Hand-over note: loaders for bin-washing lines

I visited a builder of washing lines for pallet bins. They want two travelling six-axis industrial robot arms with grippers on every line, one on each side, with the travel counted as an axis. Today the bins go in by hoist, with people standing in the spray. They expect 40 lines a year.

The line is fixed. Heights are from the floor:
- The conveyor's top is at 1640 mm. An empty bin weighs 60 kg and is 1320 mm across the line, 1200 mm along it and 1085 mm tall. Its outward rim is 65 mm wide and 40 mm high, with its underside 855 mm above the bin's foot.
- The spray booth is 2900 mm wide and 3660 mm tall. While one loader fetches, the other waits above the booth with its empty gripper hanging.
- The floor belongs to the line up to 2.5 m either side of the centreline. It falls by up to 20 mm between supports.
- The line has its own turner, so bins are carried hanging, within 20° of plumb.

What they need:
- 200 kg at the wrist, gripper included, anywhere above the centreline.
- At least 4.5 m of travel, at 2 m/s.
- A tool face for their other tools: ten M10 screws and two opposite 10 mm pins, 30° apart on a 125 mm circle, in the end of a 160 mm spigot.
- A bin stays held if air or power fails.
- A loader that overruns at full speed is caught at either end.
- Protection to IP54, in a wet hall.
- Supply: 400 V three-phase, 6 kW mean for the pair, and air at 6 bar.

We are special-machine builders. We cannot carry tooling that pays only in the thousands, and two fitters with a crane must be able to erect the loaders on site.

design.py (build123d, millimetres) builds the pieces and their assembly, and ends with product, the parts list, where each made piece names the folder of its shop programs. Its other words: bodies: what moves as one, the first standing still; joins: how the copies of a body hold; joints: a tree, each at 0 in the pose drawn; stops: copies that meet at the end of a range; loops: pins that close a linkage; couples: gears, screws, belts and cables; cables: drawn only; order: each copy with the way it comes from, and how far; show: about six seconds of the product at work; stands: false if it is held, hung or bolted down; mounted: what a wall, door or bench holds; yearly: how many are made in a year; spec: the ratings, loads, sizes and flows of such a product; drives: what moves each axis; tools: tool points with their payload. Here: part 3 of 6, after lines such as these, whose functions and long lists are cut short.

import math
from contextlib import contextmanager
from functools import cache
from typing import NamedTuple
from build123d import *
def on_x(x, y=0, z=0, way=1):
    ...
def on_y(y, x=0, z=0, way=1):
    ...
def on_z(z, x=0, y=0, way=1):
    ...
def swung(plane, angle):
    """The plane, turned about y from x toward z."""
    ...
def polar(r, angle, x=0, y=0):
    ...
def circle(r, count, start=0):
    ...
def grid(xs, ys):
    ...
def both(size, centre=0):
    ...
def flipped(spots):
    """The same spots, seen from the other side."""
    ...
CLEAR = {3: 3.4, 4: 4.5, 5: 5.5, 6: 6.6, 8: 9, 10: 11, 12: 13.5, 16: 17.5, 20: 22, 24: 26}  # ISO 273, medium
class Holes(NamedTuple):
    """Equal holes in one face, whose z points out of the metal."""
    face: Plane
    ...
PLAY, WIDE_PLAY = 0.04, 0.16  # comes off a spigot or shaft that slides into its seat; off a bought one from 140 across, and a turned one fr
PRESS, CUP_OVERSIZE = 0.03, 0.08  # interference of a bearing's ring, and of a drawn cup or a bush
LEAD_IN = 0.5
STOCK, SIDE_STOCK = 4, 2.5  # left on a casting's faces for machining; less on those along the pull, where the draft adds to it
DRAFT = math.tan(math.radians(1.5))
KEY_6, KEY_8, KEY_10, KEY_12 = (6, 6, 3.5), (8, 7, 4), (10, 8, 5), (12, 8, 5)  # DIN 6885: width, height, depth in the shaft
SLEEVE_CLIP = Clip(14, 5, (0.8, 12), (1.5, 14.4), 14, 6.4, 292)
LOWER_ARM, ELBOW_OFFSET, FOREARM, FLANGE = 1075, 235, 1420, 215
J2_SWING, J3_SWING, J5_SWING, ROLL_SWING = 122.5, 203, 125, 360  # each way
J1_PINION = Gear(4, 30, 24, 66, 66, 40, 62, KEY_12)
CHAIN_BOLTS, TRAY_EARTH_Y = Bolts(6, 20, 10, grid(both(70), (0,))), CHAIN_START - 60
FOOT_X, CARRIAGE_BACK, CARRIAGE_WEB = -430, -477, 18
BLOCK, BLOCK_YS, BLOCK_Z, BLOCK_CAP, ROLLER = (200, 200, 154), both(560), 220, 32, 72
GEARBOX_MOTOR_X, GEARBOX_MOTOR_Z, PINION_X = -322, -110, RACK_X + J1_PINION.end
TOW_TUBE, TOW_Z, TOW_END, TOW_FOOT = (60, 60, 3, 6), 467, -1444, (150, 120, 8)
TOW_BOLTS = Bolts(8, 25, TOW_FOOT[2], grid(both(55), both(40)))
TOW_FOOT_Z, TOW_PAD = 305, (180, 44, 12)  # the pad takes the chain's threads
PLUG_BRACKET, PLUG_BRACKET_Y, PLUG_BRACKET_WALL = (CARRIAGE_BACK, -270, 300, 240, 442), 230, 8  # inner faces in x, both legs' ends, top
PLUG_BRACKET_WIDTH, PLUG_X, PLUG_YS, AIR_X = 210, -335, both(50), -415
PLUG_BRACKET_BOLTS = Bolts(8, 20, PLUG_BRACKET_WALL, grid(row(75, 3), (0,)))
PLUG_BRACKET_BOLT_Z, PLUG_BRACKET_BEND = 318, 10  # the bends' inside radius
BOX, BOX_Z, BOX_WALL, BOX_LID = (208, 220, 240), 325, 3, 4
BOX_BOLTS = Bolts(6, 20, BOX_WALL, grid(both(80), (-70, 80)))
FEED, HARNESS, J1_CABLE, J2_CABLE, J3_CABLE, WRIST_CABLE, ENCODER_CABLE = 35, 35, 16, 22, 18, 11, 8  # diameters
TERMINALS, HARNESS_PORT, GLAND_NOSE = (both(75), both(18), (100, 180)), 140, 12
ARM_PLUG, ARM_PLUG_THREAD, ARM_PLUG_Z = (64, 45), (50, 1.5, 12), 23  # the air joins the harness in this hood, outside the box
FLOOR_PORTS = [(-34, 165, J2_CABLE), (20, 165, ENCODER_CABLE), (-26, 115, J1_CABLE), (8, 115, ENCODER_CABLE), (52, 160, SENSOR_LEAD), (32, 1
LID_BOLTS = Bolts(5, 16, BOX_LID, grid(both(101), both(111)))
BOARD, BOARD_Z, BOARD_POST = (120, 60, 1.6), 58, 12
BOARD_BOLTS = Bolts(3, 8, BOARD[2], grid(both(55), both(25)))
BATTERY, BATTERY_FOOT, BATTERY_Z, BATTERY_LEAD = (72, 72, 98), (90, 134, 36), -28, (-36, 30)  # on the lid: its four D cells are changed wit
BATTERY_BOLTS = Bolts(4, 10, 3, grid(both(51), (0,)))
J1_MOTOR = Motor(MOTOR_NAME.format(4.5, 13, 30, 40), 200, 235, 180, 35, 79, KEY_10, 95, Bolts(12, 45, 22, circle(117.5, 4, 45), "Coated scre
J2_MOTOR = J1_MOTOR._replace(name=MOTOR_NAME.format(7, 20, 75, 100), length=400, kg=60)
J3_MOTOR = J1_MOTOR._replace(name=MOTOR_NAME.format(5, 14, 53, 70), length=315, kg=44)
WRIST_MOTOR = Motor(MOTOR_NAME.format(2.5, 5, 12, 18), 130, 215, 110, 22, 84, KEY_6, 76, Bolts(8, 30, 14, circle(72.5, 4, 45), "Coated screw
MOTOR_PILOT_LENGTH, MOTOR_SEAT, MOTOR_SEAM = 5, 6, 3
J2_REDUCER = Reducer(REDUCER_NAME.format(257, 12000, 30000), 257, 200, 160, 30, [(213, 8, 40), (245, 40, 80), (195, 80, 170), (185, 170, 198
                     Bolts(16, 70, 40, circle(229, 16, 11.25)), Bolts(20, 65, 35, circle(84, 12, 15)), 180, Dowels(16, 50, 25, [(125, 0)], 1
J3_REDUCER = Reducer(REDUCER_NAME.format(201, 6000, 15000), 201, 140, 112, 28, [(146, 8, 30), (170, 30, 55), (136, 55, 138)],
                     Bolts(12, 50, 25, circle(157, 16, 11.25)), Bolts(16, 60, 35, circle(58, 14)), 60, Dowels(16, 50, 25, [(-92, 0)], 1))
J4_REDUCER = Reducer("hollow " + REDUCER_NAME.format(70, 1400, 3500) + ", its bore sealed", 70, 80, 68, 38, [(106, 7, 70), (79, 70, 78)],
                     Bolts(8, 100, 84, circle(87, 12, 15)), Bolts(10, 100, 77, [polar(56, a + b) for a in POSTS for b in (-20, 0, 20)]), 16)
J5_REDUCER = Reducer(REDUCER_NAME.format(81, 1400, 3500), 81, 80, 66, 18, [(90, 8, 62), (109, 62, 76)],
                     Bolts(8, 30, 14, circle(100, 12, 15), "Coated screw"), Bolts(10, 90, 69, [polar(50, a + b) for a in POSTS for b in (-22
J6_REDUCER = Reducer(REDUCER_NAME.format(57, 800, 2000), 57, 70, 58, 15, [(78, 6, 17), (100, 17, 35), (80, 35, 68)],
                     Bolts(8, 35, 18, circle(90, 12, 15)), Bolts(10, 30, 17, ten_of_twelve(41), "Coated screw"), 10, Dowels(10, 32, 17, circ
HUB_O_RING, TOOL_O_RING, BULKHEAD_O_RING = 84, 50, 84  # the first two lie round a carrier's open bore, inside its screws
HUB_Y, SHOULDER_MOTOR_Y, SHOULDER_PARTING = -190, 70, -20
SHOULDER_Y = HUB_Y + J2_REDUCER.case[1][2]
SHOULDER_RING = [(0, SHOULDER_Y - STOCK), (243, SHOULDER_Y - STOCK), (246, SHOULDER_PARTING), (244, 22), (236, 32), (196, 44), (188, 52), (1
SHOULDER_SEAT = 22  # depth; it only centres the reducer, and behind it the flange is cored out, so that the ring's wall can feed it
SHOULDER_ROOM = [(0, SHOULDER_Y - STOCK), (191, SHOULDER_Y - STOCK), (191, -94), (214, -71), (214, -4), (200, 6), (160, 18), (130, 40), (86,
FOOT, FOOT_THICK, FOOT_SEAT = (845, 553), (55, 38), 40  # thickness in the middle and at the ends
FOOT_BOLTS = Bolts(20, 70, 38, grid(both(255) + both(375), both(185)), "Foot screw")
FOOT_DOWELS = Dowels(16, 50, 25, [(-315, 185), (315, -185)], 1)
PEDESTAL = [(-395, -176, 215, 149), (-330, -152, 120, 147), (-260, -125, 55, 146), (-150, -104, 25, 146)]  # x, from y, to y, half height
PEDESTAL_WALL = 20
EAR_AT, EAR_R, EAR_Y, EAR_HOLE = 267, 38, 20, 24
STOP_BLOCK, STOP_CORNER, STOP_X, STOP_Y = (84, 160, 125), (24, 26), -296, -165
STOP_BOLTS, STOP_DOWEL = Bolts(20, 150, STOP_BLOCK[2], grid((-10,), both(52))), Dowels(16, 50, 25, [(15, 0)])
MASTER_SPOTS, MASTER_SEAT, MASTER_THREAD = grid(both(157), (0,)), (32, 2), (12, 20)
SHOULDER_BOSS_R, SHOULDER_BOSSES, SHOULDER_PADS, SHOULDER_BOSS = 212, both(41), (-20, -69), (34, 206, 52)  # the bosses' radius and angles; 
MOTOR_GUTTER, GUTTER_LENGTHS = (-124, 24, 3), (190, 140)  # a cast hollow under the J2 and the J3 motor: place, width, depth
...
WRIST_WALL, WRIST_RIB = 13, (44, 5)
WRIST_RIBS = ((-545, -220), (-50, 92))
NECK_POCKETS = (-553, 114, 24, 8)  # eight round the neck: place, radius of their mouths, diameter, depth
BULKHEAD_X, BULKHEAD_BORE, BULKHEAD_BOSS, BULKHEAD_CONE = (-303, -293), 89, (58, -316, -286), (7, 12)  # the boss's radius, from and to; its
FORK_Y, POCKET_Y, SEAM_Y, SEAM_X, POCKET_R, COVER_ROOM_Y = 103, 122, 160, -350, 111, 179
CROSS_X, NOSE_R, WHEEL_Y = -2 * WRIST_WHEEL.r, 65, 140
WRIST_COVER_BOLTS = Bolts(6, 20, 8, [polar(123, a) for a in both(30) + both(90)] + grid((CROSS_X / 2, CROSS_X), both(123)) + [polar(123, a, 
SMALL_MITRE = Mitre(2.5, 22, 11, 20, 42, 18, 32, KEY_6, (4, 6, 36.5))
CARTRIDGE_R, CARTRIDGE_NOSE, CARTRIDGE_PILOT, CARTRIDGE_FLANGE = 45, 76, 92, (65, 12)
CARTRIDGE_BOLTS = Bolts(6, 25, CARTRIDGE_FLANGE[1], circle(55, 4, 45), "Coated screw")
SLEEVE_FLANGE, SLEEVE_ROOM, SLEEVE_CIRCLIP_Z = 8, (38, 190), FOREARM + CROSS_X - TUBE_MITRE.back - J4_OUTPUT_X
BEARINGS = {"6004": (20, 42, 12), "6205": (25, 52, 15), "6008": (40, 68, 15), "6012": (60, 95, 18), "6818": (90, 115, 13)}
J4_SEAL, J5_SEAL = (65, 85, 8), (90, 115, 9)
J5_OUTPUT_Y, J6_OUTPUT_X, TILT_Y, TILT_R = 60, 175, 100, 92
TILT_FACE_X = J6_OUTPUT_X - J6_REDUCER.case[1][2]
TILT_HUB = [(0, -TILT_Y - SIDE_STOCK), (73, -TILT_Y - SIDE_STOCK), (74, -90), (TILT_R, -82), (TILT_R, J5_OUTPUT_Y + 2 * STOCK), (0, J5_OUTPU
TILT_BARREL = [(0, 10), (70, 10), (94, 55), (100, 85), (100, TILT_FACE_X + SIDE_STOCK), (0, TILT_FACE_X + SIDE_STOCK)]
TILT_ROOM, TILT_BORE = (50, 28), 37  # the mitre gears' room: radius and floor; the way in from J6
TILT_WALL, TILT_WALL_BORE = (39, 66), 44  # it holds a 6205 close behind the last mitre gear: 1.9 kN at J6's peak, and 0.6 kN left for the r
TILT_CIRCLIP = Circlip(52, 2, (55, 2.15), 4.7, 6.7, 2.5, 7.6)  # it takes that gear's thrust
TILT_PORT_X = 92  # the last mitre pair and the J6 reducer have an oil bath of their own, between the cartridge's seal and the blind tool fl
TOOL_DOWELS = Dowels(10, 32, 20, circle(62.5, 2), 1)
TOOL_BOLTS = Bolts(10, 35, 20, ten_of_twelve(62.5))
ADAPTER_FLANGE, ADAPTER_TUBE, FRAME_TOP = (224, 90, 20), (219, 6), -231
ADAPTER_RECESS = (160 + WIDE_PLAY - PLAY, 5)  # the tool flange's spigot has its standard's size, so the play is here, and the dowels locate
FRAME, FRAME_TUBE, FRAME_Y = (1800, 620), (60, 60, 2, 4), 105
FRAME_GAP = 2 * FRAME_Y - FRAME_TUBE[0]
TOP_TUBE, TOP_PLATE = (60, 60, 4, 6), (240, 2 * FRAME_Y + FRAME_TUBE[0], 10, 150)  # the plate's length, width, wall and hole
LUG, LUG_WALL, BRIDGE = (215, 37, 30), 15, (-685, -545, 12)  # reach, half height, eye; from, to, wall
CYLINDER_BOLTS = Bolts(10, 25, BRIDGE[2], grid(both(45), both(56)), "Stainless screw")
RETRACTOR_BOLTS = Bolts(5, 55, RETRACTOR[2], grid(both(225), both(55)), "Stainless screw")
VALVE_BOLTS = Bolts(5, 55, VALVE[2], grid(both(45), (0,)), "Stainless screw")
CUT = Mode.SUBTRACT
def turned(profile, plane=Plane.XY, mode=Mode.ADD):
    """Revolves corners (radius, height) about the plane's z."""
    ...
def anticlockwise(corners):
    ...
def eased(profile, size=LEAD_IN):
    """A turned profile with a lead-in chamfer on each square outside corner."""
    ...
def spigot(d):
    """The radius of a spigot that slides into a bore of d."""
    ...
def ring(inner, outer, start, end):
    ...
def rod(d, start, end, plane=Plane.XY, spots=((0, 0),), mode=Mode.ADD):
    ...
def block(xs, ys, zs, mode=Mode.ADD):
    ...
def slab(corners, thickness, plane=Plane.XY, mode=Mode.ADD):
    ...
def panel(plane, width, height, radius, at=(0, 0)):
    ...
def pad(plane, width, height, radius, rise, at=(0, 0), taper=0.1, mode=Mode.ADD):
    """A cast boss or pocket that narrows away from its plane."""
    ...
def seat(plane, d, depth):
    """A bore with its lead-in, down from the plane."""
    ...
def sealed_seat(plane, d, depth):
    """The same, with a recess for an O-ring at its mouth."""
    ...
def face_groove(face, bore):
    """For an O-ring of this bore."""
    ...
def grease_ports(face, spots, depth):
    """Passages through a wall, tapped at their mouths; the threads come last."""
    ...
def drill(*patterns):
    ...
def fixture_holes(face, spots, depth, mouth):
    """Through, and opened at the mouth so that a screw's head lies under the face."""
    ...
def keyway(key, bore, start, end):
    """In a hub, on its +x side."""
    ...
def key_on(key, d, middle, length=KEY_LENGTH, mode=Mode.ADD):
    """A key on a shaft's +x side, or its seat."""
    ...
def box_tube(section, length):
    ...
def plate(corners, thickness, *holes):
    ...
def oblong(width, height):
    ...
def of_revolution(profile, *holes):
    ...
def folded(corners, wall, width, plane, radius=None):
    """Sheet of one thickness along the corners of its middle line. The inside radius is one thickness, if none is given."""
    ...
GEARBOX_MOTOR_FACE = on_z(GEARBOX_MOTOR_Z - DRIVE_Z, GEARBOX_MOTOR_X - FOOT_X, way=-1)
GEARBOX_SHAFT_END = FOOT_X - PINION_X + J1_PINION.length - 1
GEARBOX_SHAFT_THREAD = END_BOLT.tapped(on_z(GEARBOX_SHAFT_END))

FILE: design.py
def make_gearbox_output():
    """z = 0 in the carriage's face, pointing at the rack."""
    with BuildPart() as shaft:
        rod(79.9, -139.95, -60.05)
        rod(54, -61, FOOT_X - PINION_X)
        turned(eased(ring(0, (J1_PINION.bore - PLAY) / 2, 0, GEARBOX_SHAFT_END)))
        key_on(KEY_12, J1_PINION.bore, FOOT_X - PINION_X + J1_PINION.length / 2, 56)
        drill(GEARBOX_SHAFT_THREAD)
    return shaft.part


def make_gearbox_input():
    """In its motor's frame."""
    with BuildPart() as coupling:
        rod(60, GEARBOX_MOTOR_FACE.origin.Z + 40.2, -8)
        rod(69, -99.95, -90.05)
        seat(on_z(-8), J1_MOTOR.shaft, J1_MOTOR.reach - 6)
        keyway(J1_MOTOR.key, J1_MOTOR.shaft, -J1_MOTOR.reach - 2, -8)
    return coupling.part


TOW_FOOT_HOLES = TOW_BOLTS.clear(on_z(TOW_FOOT[2]))
TOW_POST_X = CARRIAGE_BACK - BLOCK[0] - TOW_FOOT[2] - TOW_TUBE[0] / 2
TOW_POST_LENGTH = TOW_Z + TOW_TUBE[0] / 2 - TOW_FOOT_Z + TOW_FOOT[1] / 2 - 5
TOW_ARM_LENGTH = TOW_POST_X - TOW_TUBE[0] / 2 - TOW_END
TOW_PAD_HOLES = CHAIN_BOLTS.tapped(on_z(TOW_PAD[2]), TOW_PAD[2])


def make_tow_foot():
    return plate(oblong(*TOW_FOOT[:2]), TOW_FOOT[2], TOW_FOOT_HOLES)


def make_tow_post():
    return box_tube(TOW_TUBE, TOW_POST_LENGTH)


def make_tow_arm():
    return box_tube(TOW_TUBE, TOW_ARM_LENGTH)


def make_tow_pad():
    return plate(oblong(*TOW_PAD[:2]), TOW_PAD[2], TOW_PAD_HOLES)


BOX_X = PLUG_BRACKET[1] + PLUG_BRACKET_WALL
PLUG_BRACKET_HOLES = [PLUG_BRACKET_BOLTS.clear(on_x(CARRIAGE_BACK - PLUG_BRACKET_WALL, 0, PLUG_BRACKET_BOLT_Z, -1)), BOX_BOLTS.clear(on_x(BOX_X, 0, BOX_Z), depth=PLUG_BRACKET_WALL)]
PLUG_HOLES = [Holes(on_z(PLUG_BRACKET[4], x), grid((0,), ys), d, PLUG_BRACKET_WALL, through=True) for x, ys, d in ((PLUG_X, PLUG_YS, 50.4), (AIR_X, (0,), 16.4))]
PLUG_HOLES.append(Holes(on_x(BOX_X, 0, BOX_Z), grid(PLUG_YS, (0,)), FEED + 14, PLUG_BRACKET_WALL, through=True))


def make_plug_bracket():
    back, front, back_end, front_end, top = PLUG_BRACKET
    half = PLUG_BRACKET_WALL / 2
    with BuildPart() as bracket:
        folded([(back - half, back_end), (back - half, top - half), (front + half, top - half), (front + half, front_end)], PLUG_BRACKET_WALL, PLUG_BRACKET_WIDTH, Plane.XZ, PLUG_BRACKET_BEND)
        drill(*PLUG_BRACKET_HOLES, *PLUG_HOLES)
    return bracket.part


def make_harness_plug(part):
    """A bulkhead connector or air union: its body, without its ring nut."""
    neck = part[3][0]
    return of_revolution([(part[0][0], part[0][1]), (neck, part[0][1]), *part[4:]])


def make_plug_nut(part):
    return of_revolution(ring(part[3][0], part[2][0], 0, 10))


ARM_PLUG_FACE = on_x(-BOX[1] / 2, 0, HARNESS_PORT, -1)
BOX_THREADS = [LID_BOLTS.tapped(on_z(BOX[0])), BOARD_BOLTS.tapped(on_z(BOX_WALL + BOARD_POST, 0, BOARD_Z)), Holes(ARM_PLUG_FACE, [(0, 0)], ARM_PLUG_THREAD[0], ARM_PLUG_THREAD[2] + 2, "tap", True, fine=ARM_PLUG_THREAD[1])]
BOX_PORTS = [*[(on_z(0, x, way=-1), FEED) for x in PLUG_YS], *[(on_y(-BOX[2] / 2, x, z, -1), d) for x, z, d in FLOOR_PORTS]]
LID_THREADS = BATTERY_BOLTS.tapped(on_z(BOX_LID, 0, BATTERY_Z))


def make_junction_box():
    """z from its back to its lid, y up. Glands for both feeds, J2, J1, the limit sensor and the earth lead, and a hub for the arm's plug."""
    depth, width, height = BOX
    _, posts, hub = BOX_THREADS
    with BuildPart() as box:
        extrude(panel(Plane.XY, width, height, 8), depth)
        extrude(panel(on_z(BOX_WALL), width - 2 * BOX_WALL, height - 2 * BOX_WALL, 5), depth, mode=CUT)
        rod(15, depth - 30, depth, spots=LID_BOLTS.spots)
        rod(posts.d + 4, -BOARD_POST, 0, posts.face, posts.spots)
        rod(ARM_PLUG[0], -hub.depth, 0, hub.face)
        for port, d in BOX_PORTS:
            rod(d + 11, 0, GLAND_NOSE, port)
            rod(d + 1, -BOX_WALL, GLAND_NOSE, port, mode=CUT)
        block(*TERMINALS)
        block((0, width / 2 - 1), both(8), both(17, sum(TERMINALS[2]) / 2))
        drill(BOX_BOLTS.clear(on_z(BOX_WALL)), *BOX_THREADS)
    return box.part


def make_arm_plug():
    """Socket and angled plug in one piece"""
    (d, height), (m, _, length) = ARM_PLUG, ARM_PLUG_THREAD
    return of_revolution([(0, -length), (m / 2, -length), (m / 2, 0), (d / 2, 0), (d / 2, height - 2), (d / 2 - 2, height), (0, height)])


def make_box_lid():
    with BuildPart() as lid:
        extrude(panel(Plane.XY, *BOX[1:], 8), BOX_LID)
        rod(10, -BOX_LID - 10, 0, LID_THREADS.face, LID_THREADS.spots)
        rod(5, 0, BOX_LID, spots=[BATTERY_LEAD], mode=CUT)
        drill(LID_BOLTS.clear(on_z(BOX_LID)), LID_THREADS)
    return lid.part


def make_battery_board():
    return plate(oblong(*BOARD[:2]), BOARD[2], Holes(on_z(BOARD[2]), BOARD_BOLTS.spots, 3.2, BOARD[2], through=True))


def make_battery_case():
    with BuildPart() as case:
        extrude(panel(Plane.XY, BATTERY_FOOT[0] + 24, 20, 4), BATTERY_BOLTS.grip)
        for width, height, depth in (BATTERY_FOOT, BATTERY):
            extrude(panel(Plane.XY, width, height, 6), depth)
        drill(BATTERY_BOLTS.clear(on_z(BATTERY_BOLTS.grip)))
    return case.part


# ---------------------------------------------------------------- shoulder

SHOULDER_FACE, SHOULDER_MOTOR_FACE = on_y(SHOULDER_Y, way=-1), on_y(SHOULDER_MOTOR_Y)
SHOULDER_GREASE = grease_ports(SHOULDER_MOTOR_FACE, SHOULDER_PORTS, 56)
FOOT_SEATS = Holes(on_x(FOOT_X + FOOT_THICK[0], SHOULDER_PARTING), FOOT_BOLTS.spots, FOOT_SEAT, FOOT_THICK[0] - FOOT_BOLTS.grip + 2)  # cones for the spherical washers
SHOULDER_RELIEFS = Holes(SHOULDER_MOTOR_FACE, J2_MOTOR.bolts.spots, 20, 5)  # at the mouths of the motor's threads
STOP_FACE, MASTER_FACE = on_y(STOP_Y, STOP_X, way=-1), SHOULDER_MOTOR_FACE.offset(-MASTER_SEAT[1])
SHOULDER_BOSS_THREADS = Holes(on_y(SHOULDER_BOSS[2]), [polar(SHOULDER_BOSS_R, angle) for angle in SHOULDER_BOSSES], 6, 10, "tap")  # for the user's own lines
CLAMP_SEAT = on_y(SHOULDER_MOTOR_Y, *CLAMP_PLATE_AT)
SHOULDER_HOLES = [J2_REDUCER.case_bolts.tapped(SHOULDER_FACE), J2_MOTOR.bolts.tapped(SHOULDER_MOTOR_FACE, 31), STOP_BOLTS.tapped(STOP_FACE), STOP_DOWEL.pressed(STOP_FACE), *SHOULDER_GREASE,
                  SHOULDER_BOSS_THREADS, CLAMP_PLATE_BOLTS.tapped(CLAMP_SEAT),
                  Holes(MASTER_FACE, MASTER_SPOTS, *MASTER_THREAD, "tap"), FOOT_DOWELS.entered(on_x(FOOT_X, SHOULDER_PARTING, way=-1)),
                  FOOT_BOLTS.clear(on_x(FOOT_X + FOOT_BOLTS.grip, SHOULDER_PARTING)), Holes(on_y(SHOULDER_PARTING + EAR_Y), [polar(EAR_AT + 6, a) for a in both(45)], EAR_HOLE, 2 * EAR_Y, "ream", True)]


def pedestal(wall):
    """Between foot and ring; with a wall, the room inside."""
    sections = []
    for x, start, end, half in PEDESTAL:
        mid, (a, b), h = SHOULDER_PARTING, (start + wall, end - wall), half - wall
        with BuildSketch(on_x(x)) as section:
            Polygon((a, DRAFT * (mid - a) - h), (mid, -h), (b, DRAFT * (b - mid) - h), (b, h - DRAFT * (b - mid)), (mid, h), (a, h - DRAFT * (mid - a)), align=None)
            fillet([v for v in section.vertices() if abs(v.X - mid) > 1], 32 - wall)
        sections.append(section.sketch)
    with BuildPart() as body:
        loft(sections)
    return body.part


def motor_gutter(y, length):
    z, width, depth = MOTOR_GUTTER
    pad(on_y(y + STOCK, 0, z), length, width, width / 2 - 1, -STOCK - depth, taper=-0.2, mode=CUT)


@cache
def shoulder_casting():
    length, height = FOOT
    with BuildPart() as casting:
        for y, thick, less in ((-length / 2, FOOT_THICK[1], 1), (0, FOOT_THICK[0], 0), (length / 2, FOOT_THICK[1], 1)):
            back, top = FOOT_X - STOCK, height / 2 - less * DRAFT * length / 2
            edge = [(back, top), (FOOT_X + 14 - 10 * less + 8, top), (FOOT_X + thick, top - 70)]
            with BuildSketch(on_y(SHOULDER_PARTING + y)):
                Polygon(*anticlockwise(edge + flipped(edge[::-1])), align=None)
        loft(ruled=True)
        add(pedestal(0))
        turned(SHOULDER_RING, on_y(0))
        pad(on_y(-110, STOP_X, way=-1), STOP_BLOCK[0] + 16, STOP_BLOCK[1] + 16, 20, -110 - STOP_Y + STOCK, taper=0.08)
        for angle in both(45):
            for way in (-1, 1):
                pad(swung(on_y(SHOULDER_PARTING, EAR_AT - 6, way=way), angle), 12 + 2 * EAR_R, 2 * EAR_R, EAR_R - 1, EAR_Y)
        width, r, top = SHOULDER_BOSS
        for angle in SHOULDER_BOSSES:
            turned([(0, SHOULDER_RING[3][1]), (width / 2 + 3, SHOULDER_RING[3][1]), (width / 2, top), (0, top)], on_y(0, *polar(SHOULDER_BOSS_R, angle)))
        for angle in SHOULDER_PADS:
            pad(swung(on_y(SHOULDER_RING[3][1], r), angle), width + 4, width + 4, 8, top - SHOULDER_RING[3][1])
        motor_gutter(SHOULDER_MOTOR_Y, GUTTER_LENGTHS[0])
    return casting.part


@cache
def shoulder_rooms():
    """Round the reducer, and in the pedestal, which is open to the carriage."""
    with BuildPart() as grease:
        turned(SHOULDER_ROOM, on_y(0))
    with BuildPart() as hollow:
        add(pedestal(PEDESTAL_WALL))
        extrude(hollow.faces().sort_by(Axis.X)[0], PEDESTAL[0][0] - FOOT_X + 60, dir=(-1, 0, 0))
        rod(2 * SHOULDER_RING[3][0], *both(300), on_y(0), mode=CUT)
        block(both(STOP_BLOCK[0] / 2, STOP_X), (STOP_Y, STOP_Y + 46), both(STOP_BLOCK[1] / 2), CUT)
    return grease.part, hollow.part


def make_shoulder_base():
    with BuildPart() as base:
        add(shoulder_casting())
        for room in shoulder_rooms():
            add(room, mode=CUT)
        block((FOOT_X - 30, FOOT_X), both(FOOT[0]), both(FOOT[1]), CUT)
        rod(2 * SHOULDER_RING[2][0] + 4, 0, 60, SHOULDER_FACE, mode=CUT)
        rod(2 * SHOULDER_RING[5][0], 0, STOCK, SHOULDER_MOTOR_FACE, mode=CUT)
        block(both(STOP_BLOCK[0] / 2 + 10, STOP_X), (STOP_Y - STOCK, STOP_Y), both(STOP_BLOCK[1] / 2 + 10), CUT)
        seat(SHOULDER_FACE, 2 * J2_REDUCER.case[2][0], SHOULDER_SEAT)
        sealed_seat(SHOULDER_MOTOR_FACE, J2_MOTOR.pilot, 30)
        rod(MASTER_SEAT[0], 0, MASTER_SEAT[1], MASTER_FACE, MASTER_SPOTS, CUT)
        drill(FOOT_SEATS)
        drill(*SHOULDER_HOLES)
        drill(SHOULDER_RELIEFS)
    return base.part


STOP_BLOCK_HOLES = [STOP_BOLTS.clear(on_z(STOP_BLOCK[2])), STOP_DOWEL.entered(on_z(0, way=-1))]


def make_stop_block():
    x, y, (a, b) = STOP_BLOCK[0] / 2, STOP_BLOCK[1] / 2, STOP_CORNER
    return plate([(-x, -y), (x - a, -y), (x, b - y), (x, y - b), (x - a, y), (-x, y)], STOP_BLOCK[2], *STOP_BLOCK_HOLES)


COLLAR_Z = CLAMP_PLATE[0] - RELIEF_COLLAR[1]
CLAMP_FACES = [on_x(CLAMP_PLATE[2], 0, z) for z in (COLLAR_Z + CLAMP[1] / 2, CLAMP_PLATE[0] - CLAMP[1] / 2)]
CLAMP_PLATE_HOLES = [CLAMP_PLATE_BOLTS.clear(on_z(CLAMP_PLATE[2])), *[CLAMP_BOLTS.tapped(face, CLAMP_PLATE[2]) for face in CLAMP_FACES]]
SHOULDER_COLLAR = CLAMP_SEAT.location * Pos(CLAMP_PLATE[2] + CLAMP[2], 0, COLLAR_Z)


def make_clamp_plate():
    height, foot, wall, radius = CLAMP_PLATE
    with BuildPart() as angle:
        folded([(wall / 2, height), (wall / 2, wall / 2), (foot, wall / 2)], wall, CLAMP[0], Plane.XZ, radius)
        drill(*CLAMP_PLATE_HOLES)
    return angle.part


def make_clamp_half():
    """Its ribs, which bite into the collar, are left out"""
    length, width, height = CLAMP
    with BuildPart() as half:
        extrude(panel(Plane.XY, length, width, 3), height)
        rod(RELIEF_COLLAR[0] - CLAMP_SQUEEZE, *both(width), on_y(0, 0, height), mode=CUT)
        drill(CLAMP_BOLTS.clear(on_z(0, way=-1), 2 * height - CLAMP_BOLTS.grip, height))
    return half.part


RELIEF_LENGTH = RELIEF_COLLAR[1] + RELIEF_TAPER[1]


def make_bend_relief():
    (collar, length), tip = RELIEF_COLLAR, RELIEF_TAPER[0]
    return of_revolution([(HARNESS / 2, 0), (collar / 2, 0), (collar / 2, length), (tip / 2, RELIEF_LENGTH), (HARNESS / 2, RELIEF_LENGTH)])


# ---------------------------------------------------------------- lower arm

def arm_outline(sizes, y, wall):
    r2, r3, leave2, leave3, *halves = sizes
    r2, r3 = r2 - wall, r3 - wall
    flank = [polar(r2, leave2), *[(x, half - wall) for x, half in zip(ARM_STATIONS, halves)], polar(r3, leave3, LOWER_ARM)]
    ways = [polar(1, leave2 - 90), polar(1, leave3 - 90)]
    with BuildSketch(on_y(y, way=-1)) as outline:
        with BuildLine():
            Spline(*flank, tangents=ways)
            ThreePointArc(flank[-1], (LOWER_ARM + r3, 0), flipped(flank)[-1])
            Spline(*flipped(flank), tangents=flipped(ways))
            ThreePointArc(flipped(flank)[0], (-r2, 0), flank[0])
        make_face()
    return outline.sketch


def arm_skin(wall):
    """Two halves that swell from their crowns to the parting; with a wall, the room inside."""
    with BuildPart() as skin:
        for crown, y in ((ARM_INNER_CROWN, ARM_INNER_Y - wall), (ARM_OUTER_CROWN, ARM_OUTER_Y + wall)):
            loft([arm_outline([a + (b - a) * share for a, b in zip(ARM_WIDEST, crown)], ARM_PARTING + (y - ARM_PARTING) * depth, wall) for depth, share in ARM_BULGE])
    return skin.part


def arm_scoops(wall):
    """The hollows over both bolt circles, each with a ramp toward the arm's middle."""
    for x, r, ramp in ARM_SCOOPS:
        way, depth = math.copysign(1, ramp), ARM_SCOOP_Y - ARM_OUTER_Y + wall + 1
        sections = []
        for rise in (0, depth):
            grow, end = r + wall + 0.2 * rise, x + way * (r + wall) + ramp * rise / (ARM_SCOOP_Y - ARM_OUTER_Y)
            neck = 0.8 * r + wall + 0.2 * rise
            with BuildSketch(on_y(ARM_SCOOP_Y + wall - rise, way=-1)) as outline:
                with BuildLine():
                    ThreePointArc((x, grow), (x - way * grow, 0), (x, -grow))
                    Polyline((x, -grow), (x + way * r / 2, -grow + 0.05 * r), (end, -neck + 0.1 * r), (end, neck - 0.1 * r), (x + way * r / 2, grow - 0.05 * r), (x, grow))
                make_face()
            sections.append(outline.sketch)
        loft(sections, ruled=True, mode=CUT)

@cache
def lower_arm_casting():
    with BuildPart() as casting:
        add(arm_skin(0))
        arm_scoops(0)
        for (x, _, _), r in zip(ARM_SCOOPS, ARM_BOSSES):
            turned([(0, ARM_INNER_Y - 1), (r + 3, ARM_INNER_Y - 1), (r, HUB_Y + ARM_PILOT + STOCK), (0, HUB_Y + ARM_PILOT + STOCK)], on_y(0, x))
        for x, z in ARM_STUDS:
            turned([(0, -1), (19, -1), (16, 7), (0, 7)], on_y(ARM_OUTER_Y, x, z, -1))
        for x, length, width in ARM_PADS:
            pad(on_y(ARM_OUTER_Y + 1, x, way=-1), length, width, 8, 8, taper=0.3)
        for way in (-1, 1):
            pad(on_y(ARM_PARTING, ARM_LUG[0], 25 - ARM_LUG[2], way), ARM_LUG[1], 50, 12, 25)
        pad(on_y(ARM_INNER_Y - 1, ARM_WINDOW[0]), ARM_WINDOW[1] + 44, ARM_WINDOW[2] + 34, 44, 5 + STOCK, taper=0.2)
        pad(on_y(ARM_INNER_Y - 34, ARM_BAR[0]), ARM_BAR[1] + 4, ARM_BAR[2] + 4, 12, 38 + STOCK, taper=0.05)
        for (_, a), (_, b) in zip(ARM_BAR_SPOTS, ARM_BAR_SPOTS[1:]):
            pad(on_y(ARM_PAD_Y + STOCK, ARM_BAR[0], (a + b) / 2, -1), *ARM_BAR_HOLLOW[:2], 8, ARM_BAR_HOLLOW[2] + STOCK, taper=0.2, mode=CUT)
        pad(ARM_PAD_FACE, *ARM_PAD_HOLLOW[:2], 6, -ARM_PAD_HOLLOW[2], taper=-0.3, mode=CUT)
    return casting.part


@cache
def lower_arm_room():
    with BuildPart() as room:
        add(arm_skin(ARM_WALL))
        arm_scoops(ARM_WALL)
        for (x, _, _), r in zip(ARM_SCOOPS, ARM_ACCESS):
            turned([(0, ARM_OUTER_Y - 30), (r - 1.5, ARM_OUTER_Y - 30), (r + 1.5, ARM_PARTING), (ARM_VENT + 2, ARM_PARTING), (ARM_VENT - 2, HUB_Y + 40), (0, HUB_Y + 40)], on_y(0, x))
        pad(on_y(ARM_PARTING, ARM_WINDOW[0]), ARM_WINDOW[1] + 4, ARM_WINDOW[2] + 4, 29, HUB_Y + 40 - ARM_PARTING, taper=DRAFT)
    return room.part


ARM_PAD_Y, ARM_COVER_Y = ARM_INNER_Y + 4, ARM_SCOOP_Y + 2
ARM_HUBS = list(zip(ARM_SCOOPS, (J2_REDUCER, J3_REDUCER), (J2_COVER_BOLTS, J3_COVER_BOLTS), ARM_ACCESS))
ARM_HOLES = [holes for (x, _, _), reducer, cover, _ in ARM_HUBS for holes in (reducer.carrier_bolts.clear(on_y(HUB_Y, x), depth=-ARM_SEAT_Y + HUB_Y), cover.tapped(on_y(ARM_COVER_Y, x, way=-1), ARM_WALL - 2))]
ARM_PAD_FACE = on_y(ARM_OUTER_Y - 7, ARM_PADS[0][0], way=-1)
ARM_HOLES += [WINDOW_BOLTS.tapped(on_y(ARM_PAD_Y, ARM_WINDOW[0])), Holes(ARM_PAD_FACE, ARM_PAD_SPOTS, 6, 10, "tap")]
ARM_HOLES += [Holes(on_y(ARM_PAD_Y, ARM_BAR[0]), ARM_BAR_SPOTS, 8, 10, "tap"), *[reducer.dowels.pressed(on_y(HUB_Y, x)) for (x, _, _), reducer, _, _ in ARM_HUBS]]


def make_lower_arm():
    with BuildPart() as arm:
        add(lower_arm_casting())
        add(lower_arm_room(), mode=CUT)
        block((ARM_BOSSES[0] + 20, LOWER_ARM - ARM_BOSSES[1] - 20), (ARM_PAD_Y, HUB_Y), both(ARM_BAR[2]), CUT)
        block(both(2 * LOWER_ARM), (HUB_Y + ARM_PILOT, 0), both(300), CUT)
        for (x, _, _), reducer, cover, access in ARM_HUBS:
            seat(on_y(HUB_Y + ARM_PILOT, x), 2 * reducer.carrier, ARM_PILOT)
            seat(on_y(HUB_Y, x), HUB_CAP[0], HUB_CAP[1] + 1)
            face_groove(on_y(HUB_Y, x), HUB_O_RING)
            rod(2 * access - 2, ARM_SEAT_Y - 10, ARM_SEAT_Y, on_y(0, x), mode=CUT)
            rod(2 * (math.hypot(*cover.spots[0]) + COVER_EDGE + 1), ARM_SCOOP_Y - 10, ARM_COVER_Y, on_y(0, x), mode=CUT)
        drill(*ARM_HOLES)
    return arm.part


def make_hub_cover(bolts):
    return of_revolution(ring(0, math.hypot(*bolts.spots[0]) + COVER_EDGE, 0, COVER_WALL), bolts.clear(on_z(COVER_WALL)))


def make_hub_cap():
    """A steel cup in a rubber skin."""
    r, height = HUB_CAP[0] / 2, HUB_CAP[1]
    return of_revolution(eased([(0, 0), (r, 0), (r, height), (r - 2.5, height), (r - 2.5, 2), (0, 2)]))


def make_window_cover():
    with BuildPart() as cover:
        extrude(panel(Plane.XY, ARM_WINDOW[1] + 36, ARM_WINDOW[2] + 28, 41), COVER_WALL)
        drill(WINDOW_BOLTS.clear(on_z(COVER_WALL)))
    return cover.part


# ---------------------------------------------------------------- elbow

ELBOW_FACE, ELBOW_MOTOR_FACE = on_y(ELBOW_Y, way=-1), on_y(ELBOW_MOTOR_Y)
ELBOW_BACK_FACE, ELBOW_FRONT_FACE = on_x(ELBOW_BACK, 0, ELBOW_OFFSET, -1), on_x(ELBOW_FRONT, 0, ELBOW_OFFSET)
ELBOW_STUB_FACE = on_x(ELBOW_STUB[2], 0, ELBOW_STUB[0])
ELBOW_INLET, ELBOW_OUTLET = grease_ports(ELBOW_STUB_FACE, [(0, 0)], ELBOW_STUB[2] - 158), grease_ports(ELBOW_MOTOR_FACE, [ELBOW_OUTLET_AT], 38)
ELBOW_HOLES = [J3_REDUCER.case_bolts.tapped(ELBOW_FACE), J3_MOTOR.bolts.tapped(ELBOW_MOTOR_FACE, 32), CASE_BOLTS.tapped(ELBOW_BACK_FACE, ELBOW_WALL), FOREARM_BOLTS.tapped(ELBOW_FRONT_FACE),
               *ELBOW_INLET, *ELBOW_OUTLET]
ELBOW_FIXTURE = fixture_holes(ELBOW_BACK_FACE, flipped([polar(141, a) for a in (78, 122, 166)]), 50, 19)
ELBOW_RELIEFS = Holes(ELBOW_MOTOR_FACE, J3_MOTOR.bolts.spots, 17, 5)  # at the mouths of the motor's threads
J4_SEAT = 12  # the rest of the bearing pilots the gear case


@cache
def elbow_casting():
    with BuildPart() as casting:
        turned(ELBOW_BODY, on_x(0, 0, ELBOW_OFFSET))
        slab(ELBOW_FLAT, 500, mode=CUT)
        x, length, width, reach = ELBOW_SIDE_PAD
        pad(on_y(18 - reach, x, ELBOW_OFFSET, -1), length, width, 8, 18)
        x, length, width, reach = ELBOW_TOP_PAD
        for way in (-1, 1):
            pad(on_y(0, x, ELBOW_OFFSET + reach - 15, way), length, 30, 8, width / 2)
        turned(ELBOW_HUB, on_y(0))
        for x, z in ELBOW_BOSSES:
            turned([(0, ELBOW_HUB[3][1]), (ELBOW_BOSS[0] / 2 + 3, ELBOW_HUB[3][1]), (ELBOW_BOSS[0] / 2, ELBOW_BOSS[1]), (0, ELBOW_BOSS[1])], on_y(0, x, z))
        motor_gutter(ELBOW_MOTOR_Y, GUTTER_LENGTHS[1])
        block((-ELBOW_STUB[2], ELBOW_ENDS[0]), both(200), both(200), CUT)
        turned([(0, -70), (ELBOW_STUB[1] / 2, -70), (ELBOW_STUB[1] / 2, -6), (ELBOW_STUB[1] / 2 - 6, 0), (0, 0)], ELBOW_STUB_FACE)
    return casting.part


@cache
def elbow_rooms():
    """Round the J3 reducer, and round the wrist's shafts; a wall keeps the grease from them."""
    with BuildPart() as grease:
        turned(ELBOW_HUB_ROOM, on_y(0))
        block((-ELBOW_STUB[2], ELBOW_BACK + 17), both(200), both(200), CUT)
        turned(ELBOW_BODY, on_x(0, 0, ELBOW_OFFSET), CUT)
    with BuildPart() as shafts:
        turned(ELBOW_BODY_ROOM, on_x(0, 0, ELBOW_OFFSET))
        ahead, inside = ELBOW_FLAT_WALL
        slab([(x + ahead, y - inside) for x, y in ELBOW_FLAT], 500, mode=CUT)
    return grease.part, shafts.part


def make_elbow_housing():
    with BuildPart() as housing:
        add(elbow_casting())
        for room in elbow_rooms():
            add(room, mode=CUT)
        block((ELBOW_BACK - 30, ELBOW_BACK), both(200), (-200, 450), CUT)
        rod(260, 0, STOCK, ELBOW_FRONT_FACE, mode=CUT)
        rod(400, 0, STOCK, ELBOW_FACE, mode=CUT)
        rod(2 * ELBOW_HUB[6][0] + 2, 0, STOCK, ELBOW_MOTOR_FACE, mode=CUT)
        seat(ELBOW_FACE, 2 * J3_REDUCER.case[2][0], 40)
        sealed_seat(ELBOW_MOTOR_FACE, J3_MOTOR.pilot, 32)
        seat(ELBOW_FRONT_FACE, ELBOW_PILOT, 28)
        seat(ELBOW_BACK_FACE, BEARINGS["6012"][1] - PRESS, J4_SEAT)
        seat(ELBOW_BACK_FACE.offset(-J4_SEAT), J4_SEAL[1], J4_SEAL[2] + 1)
        drill(*ELBOW_HOLES, ELBOW_FIXTURE[0])
        drill(ELBOW_FIXTURE[1], ELBOW_RELIEFS)
    return housing.part


def case_outline(plane, less=0):
    """Arcs round the gears, joined by tangents."""
    lobes = [(Vector(y, z), r - less) for y, z, r in CASE_LOBES]
    normals = [math.degrees(math.atan2((b - a).Y, (b - a).X) - math.acos((ra - rb) / (b - a).length)) for (a, ra), (b, rb) in zip(lobes, lobes[1:] + lobes[:1])]
    with BuildSketch(plane) as outline:
        with BuildLine():
            for k, (centre, r) in enumerate(lobes):
                CenterArc(centre, r, normals[k - 1], (normals[k] - normals[k - 1]) % 360)
                after, r_after = lobes[(k + 1) % len(lobes)]
                Line(polar(r, normals[k], centre.X, centre.Y), polar(r_after, normals[k], after.X, after.Y))
        make_face()
    return outline.sketch


CASE_FLOOR_X = ELBOW_BACK - CASE_WALL
WRIST_MOTORS_AT, IDLER_FACE = [J4_MOTOR_AT, J5_MOTOR_AT, J6_MOTOR_AT], on_x(CASE_FLOOR_X, *IDLER_AT, -1)
CASE_HOLES = [CASE_BOLTS.clear(on_x(CASE_FLOOR_X, way=-1), CASE_WALL - CASE_BOLTS.grip), CASE_COVER_BOLTS.tapped(on_x(CASE_RIM_X, way=-1)),
              IDLER_BOLT.tapped(IDLER_FACE.offset(-IDLER_SEAT[1]), CASE_WALL - IDLER_SEAT[1]), SPLITTER_BOLTS.tapped(on_x(ELBOW_BACK, *SPLITTER_AT)),
              *[WRIST_MOTOR.bolts.tapped(on_x(ELBOW_BACK, *at))._replace(depth=CASE_WALL + 4) for at in WRIST_MOTORS_AT]]


@cache
def gear_case_casting():
    front, rim = ELBOW_BACK + STOCK, CASE_RIM_X - STOCK
    with BuildPart() as casting:
        loft([case_outline(on_x(front)), case_outline(on_x(rim), DRAFT * (front - rim))], ruled=True)
        loft([case_outline(on_x(rim), CASE_RIM - 3), case_outline(on_x(CASE_FLOOR_X - 2), CASE_RIM)], ruled=True, mode=CUT)
    return casting.part


def make_gear_case():
    with BuildPart() as case:
        add(gear_case_casting())
        block((ELBOW_BACK, 0), both(400), both(400), CUT)
        block((CASE_END, CASE_RIM_X), both(400), both(400), CUT)
        extrude(case_outline(on_x(CASE_FLOOR_X), CASE_RIM + 1), 2, dir=(-1, 0, 0), mode=CUT)
        seat(on_x(ELBOW_BACK), BEARINGS["6012"][1], BEARINGS["6012"][2] - J4_SEAT)
        rod(J4_WHEEL.hub + 8, CASE_FLOOR_X, ELBOW_BACK, Plane.YZ, mode=CUT)
        for at in WRIST_MOTORS_AT:
            sealed_seat(on_x(ELBOW_BACK, *at), WRIST_MOTOR.pilot, MOTOR_SEAT)
            rod(40, CASE_FLOOR_X, ELBOW_BACK, on_x(0, *at), mode=CUT)
        seat(IDLER_FACE, *IDLER_SEAT)
        drill(*CASE_HOLES)
    return case.part


CASE_COVER_X = CASE_RIM_X - GASKET
CASE_COVER_HOLES = CASE_COVER_BOLTS.clear(on_x(CASE_RIM_X - CASE_COVER_BOLTS.grip, way=-1), depth=CASE_COVER_BOLTS.grip - GASKET)
CASE_OIL, = grease_ports(on_x(CASE_END, way=-1), CASE_PORTS, 6)


@cache
def gear_cover_casting():
    joint, flange = CASE_COVER_X + STOCK, CASE_COVER_X - 11
    with BuildPart() as casting:
        loft([case_outline(on_x(x), less) for x, less in ((joint, 1), (flange, 1.5), (flange - 3, 16), (CASE_END + 9, 19), (CASE_END + 2, 23), (CASE_END, 30))], ruled=True)
        loft([case_outline(on_x(x), less) for x, less in ((joint, 22), (CASE_END + 12, 26), (CASE_END + 6, 32))], ruled=True, mode=CUT)
    return casting.part


def make_gear_cover():
    with BuildPart() as cover:
        add(gear_cover_casting())
        block((CASE_COVER_X, 0), both(400), both(400), CUT)
        rod(12, 0, 10, CASE_COVER_HOLES.face, CASE_COVER_HOLES.spots, CUT)
        drill(CASE_COVER_HOLES, CASE_OIL)
    return cover.part


def make_gear_case_gasket():
    with BuildPart() as gasket:
        extrude(case_outline(Plane.XY, 2), GASKET_SHEET, dir=(0, 0, 1))
        extrude(case_outline(Plane.XY, CASE_RIM - 2), GASKET_SHEET, dir=(0, 0, 1), mode=CUT)
        rod(CLEAR[CASE_COVER_BOLTS.m], 0, GASKET_SHEET, spots=flipped(CASE_COVER_BOLTS.spots), mode=CUT)
    return gasket.part


SPLITTER_FACE, ELBOW_COLLAR = on_x(ELBOW_BACK, *SPLITTER_AT), on_x(*SPLITTER_INLET).offset(-RELIEF_SUNK)


def make_harness_splitter():
    (length, width), (x, y, z) = SPLITTER_NECK, SPLITTER_INLET
    with BuildPart() as splitter:
        extrude(panel(Plane.XY, SPLITTER[0] + 32, 20, 4), SPLITTER_BOLTS.grip)
        extrude(panel(Plane.XY, *SPLITTER[:2], 6), SPLITTER[2])
        block((x - length, x), (y - width / 2, 0), both(width / 2, z))
        rod(RELIEF_COLLAR[0], 0, RELIEF_SUNK, ELBOW_COLLAR, mode=CUT)
        drill(SPLITTER_BOLTS.clear(on_z(SPLITTER_BOLTS.grip)))
    return splitter.part


# ---------------------------------------------------------------- forearm: z along J4

FOREARM_CLIP = on_x(FOREARM_PAD[2], -SLEEVE_CLIP.reach / 2, FOREARM_PADS[-1][0])
FOREARM_HOLES = [FOREARM_BOLTS.clear(on_z(ELBOW_FRONT, way=-1)), WRIST_UNIT_BOLTS.clear(on_z(FOREARM_END)), SLEEVE_CLIP.bolt.tapped(FOREARM_CLIP)]
FOREARM_NECKS = (96, 99)  # the flanges' backs are turned down to these radii


@cache
def forearm_casting():
    length, width, reach = FOREARM_PAD
    with BuildPart() as casting:
        turned(FOREARM_CAST)
        for z, side in FOREARM_PADS:
            pad(on_x(side * 84, 0, z, side), width + 4, length + 4, 10, reach - 84, taper=0.2)
    return casting.part


def make_forearm():
    (rear, rear_thick), (front, front_thick) = FOREARM_FLANGES
    pilot, back, before = spigot(ELBOW_PILOT), ELBOW_FRONT + rear_thick, FOREARM_END - front_thick
    with BuildPart() as forearm:
        add(forearm_casting())
        turned(FOREARM_ROOM, mode=CUT)
        turned([(0, ELBOW_FRONT - 6), (pilot - LEAD_IN, ELBOW_FRONT - 6), (pilot, ELBOW_FRONT - 6 + LEAD_IN), (pilot, ELBOW_FRONT), (rear, ELBOW_FRONT), (rear, back), (FOREARM_NECKS[0], back), (FOREARM_NECKS[0], back + 12),
                (front + 20, back + 12), (front + 20, before - 12), (FOREARM_NECKS[1], before - 12), (FOREARM_NECKS[1], before), (front, before), (front, FOREARM_END), (0, FOREARM_END)], mode=Mode.INTERSECT)
        seat(on_z(FOREARM_END), ELBOW_PILOT, 20)
        drill(*FOREARM_HOLES)
    return forearm.part


J4_HOUSING_HOLES = [J4_REDUCER.case_bolts.clear(on_z(0, way=-1), J4_HOUSING_LENGTH - J4_REDUCER.case_bolts.grip), WRIST_UNIT_BOLTS.tapped(on_z(0, way=-1), 16)]
J4_PORTS = [grease_ports(on_x(way * J4_HOUSING[5][0], 0, J4_PORT_Z, way), [(0, 0)], J4_HOUSING[5][0] - J4_INPUT_SEAL[1] / 2 + 1) for way in (1, -1)]


def make_j4_housing():
    return of_revolution(eased(J4_HOUSING), *J4_HOUSING_HOLES, *J4_PORTS[0], *J4_PORTS[1])


# ---------------------------------------------------------------- wrist

@cache
def wrist_skin():
    """Housing and both covers as one body: a neck that swells into a barrel round J5, with a rib along each flank."""
    start = WRIST_ROWS[-1][0]
    with BuildPart() as skin:
        with BuildSketch(on_y(-WRIST_CROWN)):
            with BuildLine():
                Polyline((0, WRIST_R), (start, WRIST_R), (start, -WRIST_R), (0, -WRIST_R))
                ThreePointArc((0, -WRIST_R), (WRIST_R, 0), (0, WRIST_R))
            make_face()
        extrude(amount=2 * WRIST_CROWN, dir=(0, 1, 0))
        fillet([e for e in skin.edges() if abs(abs(e.center().Y) - WRIST_CROWN) < 0.01 and e.center().X > start + 1], WRIST_EDGE)
        loft([panel(on_x(x), 2 * y, 2 * z, r) for x, y, z, r in WRIST_ROWS])
        width, rise = WRIST_RIB
        (first, last), (a, b) = WRIST_RIBS
        crest = [(first, WRIST_ROWS[1][1] - 2)] + [(x, y + rise) for x, y, _, _ in WRIST_ROWS[2:-1]] + [(last, WRIST_CROWN + rise)]
        for side in (-1, 1):
            loft([panel(on_x(x), 40, width, 8, (side * (y - 20), 0)) for x, y in crest])
            pad(on_y(side * (WRIST_CROWN - 1), (a + b) / 2, way=side), b - a, width, 18, rise + 1, taper=0.5)
    return skin.part


def pocket_outline(y, r, side):
    with BuildSketch(on_y(side * y, CROSS_X / 2, way=side)) as outline:
        SlotCenterToCenter(-CROSS_X, 2 * r)
    return outline.sketch


def nose(r, y):
    """The wedge at the fork's root, whose faces clear the tilting body at both ends of J5."""
    lean = J5_SWING - 90
    touch = polar(r, lean, CROSS_X)
    far = polar(330, lean + 90, *touch)
    with BuildSketch(on_y(-y)) as wedge:
        with BuildLine():
            ThreePointArc(touch, (CROSS_X + r, 0), (touch[0], -touch[1]))
            Polyline(touch, far, (WRIST_BACK - 50, far[1]), (WRIST_BACK - 50, -far[1]), (far[0], -far[1]), (touch[0], -touch[1]))
        make_face()
    return wedge.sketch


@cache
def wrist_casting():
    with BuildPart() as casting:
        add(wrist_skin())
        with BuildPart(mode=CUT):
            top = WRIST_R + 10
            gap = [(FORK_Y + DRAFT * top, top), (FORK_Y, 0), (FORK_Y + DRAFT * top, -top)]
            slab(gap + [(-y, z) for y, z in gap[::-1]], 500, on_x(SEAM_X))
            extrude(nose(NOSE_R, SEAM_Y), 2 * SEAM_Y, dir=(0, 1, 0), mode=CUT)
        for side in (-1, 1):
            pad(on_y(side * SEAM_Y, SEAM_X - 16, way=side), 70, WRIST_RIB[0] + 2, 8, WRIST_CROWN + 3 - SEAM_Y, taper=DRAFT)  # the rib ends in a flat, on which the casting is milled
            block((SEAM_X + STOCK, WRIST_R + 1), (side * (SEAM_Y + STOCK), side * 2 * SEAM_Y), both(WRIST_R + 1), CUT)
    return casting.part


@cache
def wrist_room():
    """In the neck and the root; one core with the bores and the gear pockets."""
    with BuildPart() as room:
        loft([panel(on_x(x), 2 * (y - WRIST_WALL - 1), 2 * (z - WRIST_WALL), r - WRIST_WALL - 1) for x, y, z, r in WRIST_ROWS[1:] + [(CROSS_X + NOSE_R, *WRIST_ROWS[-1][1:])]])
        extrude(nose(NOSE_R - WRIST_WALL, WRIST_CROWN), 2 * WRIST_CROWN, dir=(0, 1, 0), mode=Mode.INTERSECT)
        for side in (-1, 1):
            slab([(SEAM_X - WRIST_WALL - 1, side * 200), (SEAM_X - WRIST_WALL - 1, side * 140), (SEAM_X + 22, side * FORK_Y), (0, side * FORK_Y), (0, side * 200)], 2 * WRIST_R, on_z(-WRIST_R), CUT)
        top = WRIST_R + 10
        slab([(x + way * DRAFT * (top - abs(z)), z) for x, way in zip(BULKHEAD_X, (-1, 1)) for z in (-way * top, 0, way * top)], 2 * WRIST_CROWN, on_y(WRIST_CROWN, way=-1), CUT)
        (boss, start, end), cored = BULKHEAD_BOSS, BULKHEAD_BORE / 2 - SIDE_STOCK
        turned([(0, start), (boss, start), (boss + 10, BULKHEAD_X[0]), (boss, end), (0, end)], Plane.YZ, CUT)
        turned([(0, start), (cored + BULKHEAD_CONE[0], start), (cored, start + BULKHEAD_CONE[1]), (cored, end), (0, end)], Plane.YZ)
        rod(2 * (CARTRIDGE_R - STOCK), WRIST_BACK - 60, SEAM_X, Plane.YZ)
        rod(2 * (CARTRIDGE_R - STOCK), *both(SEAM_Y), on_y(0, CROSS_X))
        for side, r in ((-1, CARTRIDGE_R), (1, J5_REDUCER.case[0][0])):
            rod(2 * (r - STOCK), 0, SEAM_Y, on_y(0, way=side))
            extrude(pocket_outline(POCKET_Y + STOCK, POCKET_R - STOCK, side), SEAM_Y - POCKET_Y + 50)
    return room.part


WRIST_BACK_FACE = on_x(WRIST_BACK, way=-1)
WRIST_RECESS = J4_OUTPUT_X + SLEEVE_FLANGE - FOREARM - WRIST_BACK
CARTRIDGES = [(CROSS_X, 1), (CROSS_X, -1), (0, -1)]  # place and side: J5 cross shaft, J6 cross shaft, J6 transfer shaft
WRIST_HOLES = [J4_REDUCER.carrier_bolts.tapped(WRIST_BACK_FACE.offset(-WRIST_RECESS)), J5_REDUCER.case_bolts.tapped(on_y(POCKET_Y), POCKET_Y - FORK_Y),
               *[CARTRIDGE_BOLTS.tapped(on_y(side * POCKET_Y, x, way=side))._replace(depth=POCKET_Y - FORK_Y + 5) for x, side in CARTRIDGES],
               *[WRIST_COVER_BOLTS.tapped(on_y(side * SEAM_Y, way=side)) for side in (-1, 1)],
               *[Holes(Plane((NECK_POCKETS[0], y, z), z_dir=(0, y, z)), [(0, 0)], *NECK_POCKETS[2:]) for y, z in circle(NECK_POCKETS[1], 8, 22.5)]]
WRIST_FIXTURE = [fixture_holes(on_y(side * SEAM_Y, way=side), grid((-160, -50), both(125)), SEAM_Y - FORK_Y, 16) for side in (-1, 1)]


def make_wrist_housing():
    with BuildPart() as housing:
        add(wrist_casting())
        add(wrist_room(), mode=CUT)
        rod(240, 0, STOCK, WRIST_BACK_FACE, mode=CUT)
        seat(WRIST_BACK_FACE, 2 * J4_REDUCER.carrier, WRIST_RECESS)
        seat(WRIST_BACK_FACE.offset(-WRIST_RECESS), 2 * CARTRIDGE_R, 42)
        rod(BULKHEAD_BORE, *BULKHEAD_BOSS[1:], Plane.YZ, mode=CUT)
        for side in (-1, 1):
            block((SEAM_X, WRIST_R + 1), (side * SEAM_Y, side * 2 * SEAM_Y), both(WRIST_R + 1), CUT)
            extrude(pocket_outline(POCKET_Y, POCKET_R, side), SEAM_Y - POCKET_Y, mode=CUT)
        for x, side in CARTRIDGES:
            (seat if x else sealed_seat)(on_y(side * POCKET_Y, x, way=side), CARTRIDGE_PILOT, POCKET_Y - FORK_Y + 1)  # only the seat on J5 opens to the air
        sealed_seat(on_y(POCKET_Y), 2 * J5_REDUCER.case[0][0], POCKET_Y - FORK_Y + 1)
        drill(*WRIST_HOLES, *[through for through, _ in WRIST_FIXTURE])
        drill(*[mouth for _, mouth in WRIST_FIXTURE])
    return housing.part


WRIST_COVER_HOLES = WRIST_COVER_BOLTS.clear(on_y(WRIST_CROWN), WRIST_CROWN - SEAM_Y - WRIST_COVER_BOLTS.grip, WRIST_CROWN - SEAM_Y - GASKET)

WRIST_OIL, = grease_ports(on_y(WRIST_CROWN, CROSS_X / 2), [(0, 0)], WRIST_CROWN - COVER_ROOM_Y)  # with J4 turned a quarter, oil goes in by one cover and drains by the other


@cache
def wrist_cover_casting():
    joint = SEAM_Y + GASKET - STOCK
    with BuildPart() as casting:
        add(wrist_skin())
        edge = [(SEAM_X + 1, joint), (SEAM_X + 3, WRIST_CROWN + 20), (WRIST_R + 1, WRIST_CROWN + 20), (WRIST_R + 1, joint)]
        slab(edge, 2 * WRIST_R + 2, on_z(-WRIST_R - 1), Mode.INTERSECT)
        loft([pocket_outline(y, r, 1) for y, r in ((joint, POCKET_R + 2), (COVER_ROOM_Y - 10, POCKET_R), (COVER_ROOM_Y, POCKET_R - 14))], ruled=True, mode=CUT)
    return casting.part


def make_wrist_cover():
    with BuildPart() as cover:
        add(wrist_cover_casting())
        block((SEAM_X, WRIST_R + 1), (0, SEAM_Y + GASKET), both(WRIST_R + 1), CUT)
        drill(WRIST_COVER_HOLES, WRIST_OIL)
    return cover.part


def make_wrist_gasket():
    with BuildPart() as gasket:
        with BuildSketch():
            with Locations((CROSS_X / 2, 0)):
                SlotCenterToCenter(-CROSS_X, 2 * POCKET_R + 38)
                SlotCenterToCenter(-CROSS_X, 2 * POCKET_R + 4, mode=CUT)
            with Locations(*WRIST_COVER_BOLTS.spots):
                Circle(CLEAR[WRIST_COVER_BOLTS.m] / 2, mode=CUT)
        extrude(amount=GASKET_SHEET)
    return gasket.part


TILT_FACE, TILT_BEARING_FACE, TILT_REDUCER_FACE = on_x(TILT_FACE_X), on_y(-TILT_Y, way=-1), on_y(J5_OUTPUT_Y + STOCK)
J5_CARRIER_FACE = Plane((0, J5_OUTPUT_Y, 0), x_dir=(-1, 0, 0), z_dir=(0, 1, 0))
TILT_HOLES = [J6_REDUCER.case_bolts.tapped(TILT_FACE), J5_REDUCER.carrier_bolts.tapped(J5_CARRIER_FACE)]
TILT_PORTS = [grease_ports(on_z(way * TILT_BARREL[3][0], TILT_PORT_X, way=way), [(0, 0)], TILT_BARREL[3][0] - TILT_BORE + 1) for way in (1, -1)]
TILT_SEAT, TILT_RELIEF = J5_SEAL[2] + BEARINGS["6818"][2], J5_REDUCER.case[0][0] + 4
TILT_WALL_FACE, TILT_CIRCLIP_FACE = on_x(TILT_WALL[1]), on_x(SMALL_MITRE.back + BEARINGS["6205"][2])


@cache
def tilt_casting():
    with BuildPart() as casting:
        turned(TILT_HUB, on_y(0))
        turned(TILT_BARREL, on_x(0))
    return casting.part


@cache
def tilt_room():
    with BuildPart() as room:
        rod(2 * TILT_ROOM[0], -TILT_Y - 50, TILT_ROOM[1] - 6, on_y(0))
        rod(2 * TILT_BORE, -TILT_BORE, TILT_FACE_X + 50, Plane.YZ)
        turned(ring(TILT_WALL_BORE / 2, TILT_BORE + 3, *TILT_WALL), Plane.YZ, CUT)
        rod(2 * (J6_REDUCER.case[2][0] - STOCK), J6_OUTPUT_X - J6_REDUCER.length + 1, TILT_FACE_X + 50, Plane.YZ)
    return room.part


def make_tilting_body():
    with BuildPart() as body:
        add(tilt_casting())
        add(tilt_room(), mode=CUT)
        rod(210, 0, STOCK, TILT_FACE, mode=CUT)
        rod(2 * TILT_R, 0, STOCK, TILT_BEARING_FACE, mode=CUT)
        rod(2 * TILT_RELIEF, 0, TILT_Y, TILT_REDUCER_FACE, mode=CUT)
        sealed_seat(TILT_FACE, 2 * J6_REDUCER.case[2][0], TILT_FACE_X - J6_OUTPUT_X + J6_REDUCER.length + 2)
        seat(TILT_BEARING_FACE, J5_SEAL[1] - PRESS, TILT_SEAT)
        seat(TILT_REDUCER_FACE, 2 * J5_REDUCER.carrier, STOCK)
        seat(TILT_WALL_FACE, TILT_CIRCLIP.d, TILT_WALL[1] - SMALL_MITRE.back)
        rod(TILT_CIRCLIP.groove[0], 0, TILT_CIRCLIP.groove[1], TILT_CIRCLIP_FACE, mode=CUT)
        drill(*TILT_HOLES, *TILT_PORTS[0], *TILT_PORTS[1])
    return body.part


# ---------------------------------------------------------------- gripper

ADAPTER_HOLES = [TOOL_BOLTS.clear(on_z(0, way=-1)), TOOL_DOWELS.entered(on_z(0, way=-1), ADAPTER_FLANGE[2])]
ADAPTER_LENGTH, LONG_BAR = -FRAME_TOP - TOP_PLATE[2] - ADAPTER_FLANGE[2], FRAME[0] - 2 * FRAME_TUBE[0]


def adapter_profile():
    """z = 0 on the tube."""
    (outside, bore, wall), r, rim = ADAPTER_FLANGE, ADAPTER_RECESS[0] / 2, ADAPTER_FLANGE[2] + ADAPTER_RECESS[1]
    return [(bore / 2, 0), (outside / 2, 0), (outside / 2, rim), (r + LEAD_IN, rim), (r, rim - LEAD_IN), (r, wall), (bore / 2, wall)]


def make_adapter_flange():
    return of_revolution(adapter_profile(), *ADAPTER_HOLES)


def make_adapter_tube():
    return of_revolution(ring(ADAPTER_TUBE[0] / 2 - ADAPTER_TUBE[1], ADAPTER_TUBE[0] / 2, 0, ADAPTER_LENGTH))


def make_top_plate():
    length, width, wall, hole = TOP_PLATE
    return plate(oblong(length, width), wall, Holes(on_z(wall), [(0, 0)], hole, wall, through=True))


def make_frame_bar(section=FRAME_TUBE):
    return box_tube(section, LONG_BAR)


def make_frame_upright():
    return box_tube(FRAME_TUBE, FRAME[1])


def make_frame_tie(section=FRAME_TUBE):
    return box_tube(section, FRAME_GAP)


BRIDGE_HOLES = CYLINDER_BOLTS.clear(on_z(BRIDGE[2]))
VALVE_PLATE_HOLES = VALVE_BOLTS.tapped(on_z(BRIDGE[2]), BRIDGE[2])
STRAP_HOLES = RETRACTOR_BOLTS.tapped(on_z(BRIDGE[2]), BRIDGE[2])._replace(spots=[(0, y) for x, y in RETRACTOR_BOLTS.spots if x > 0])
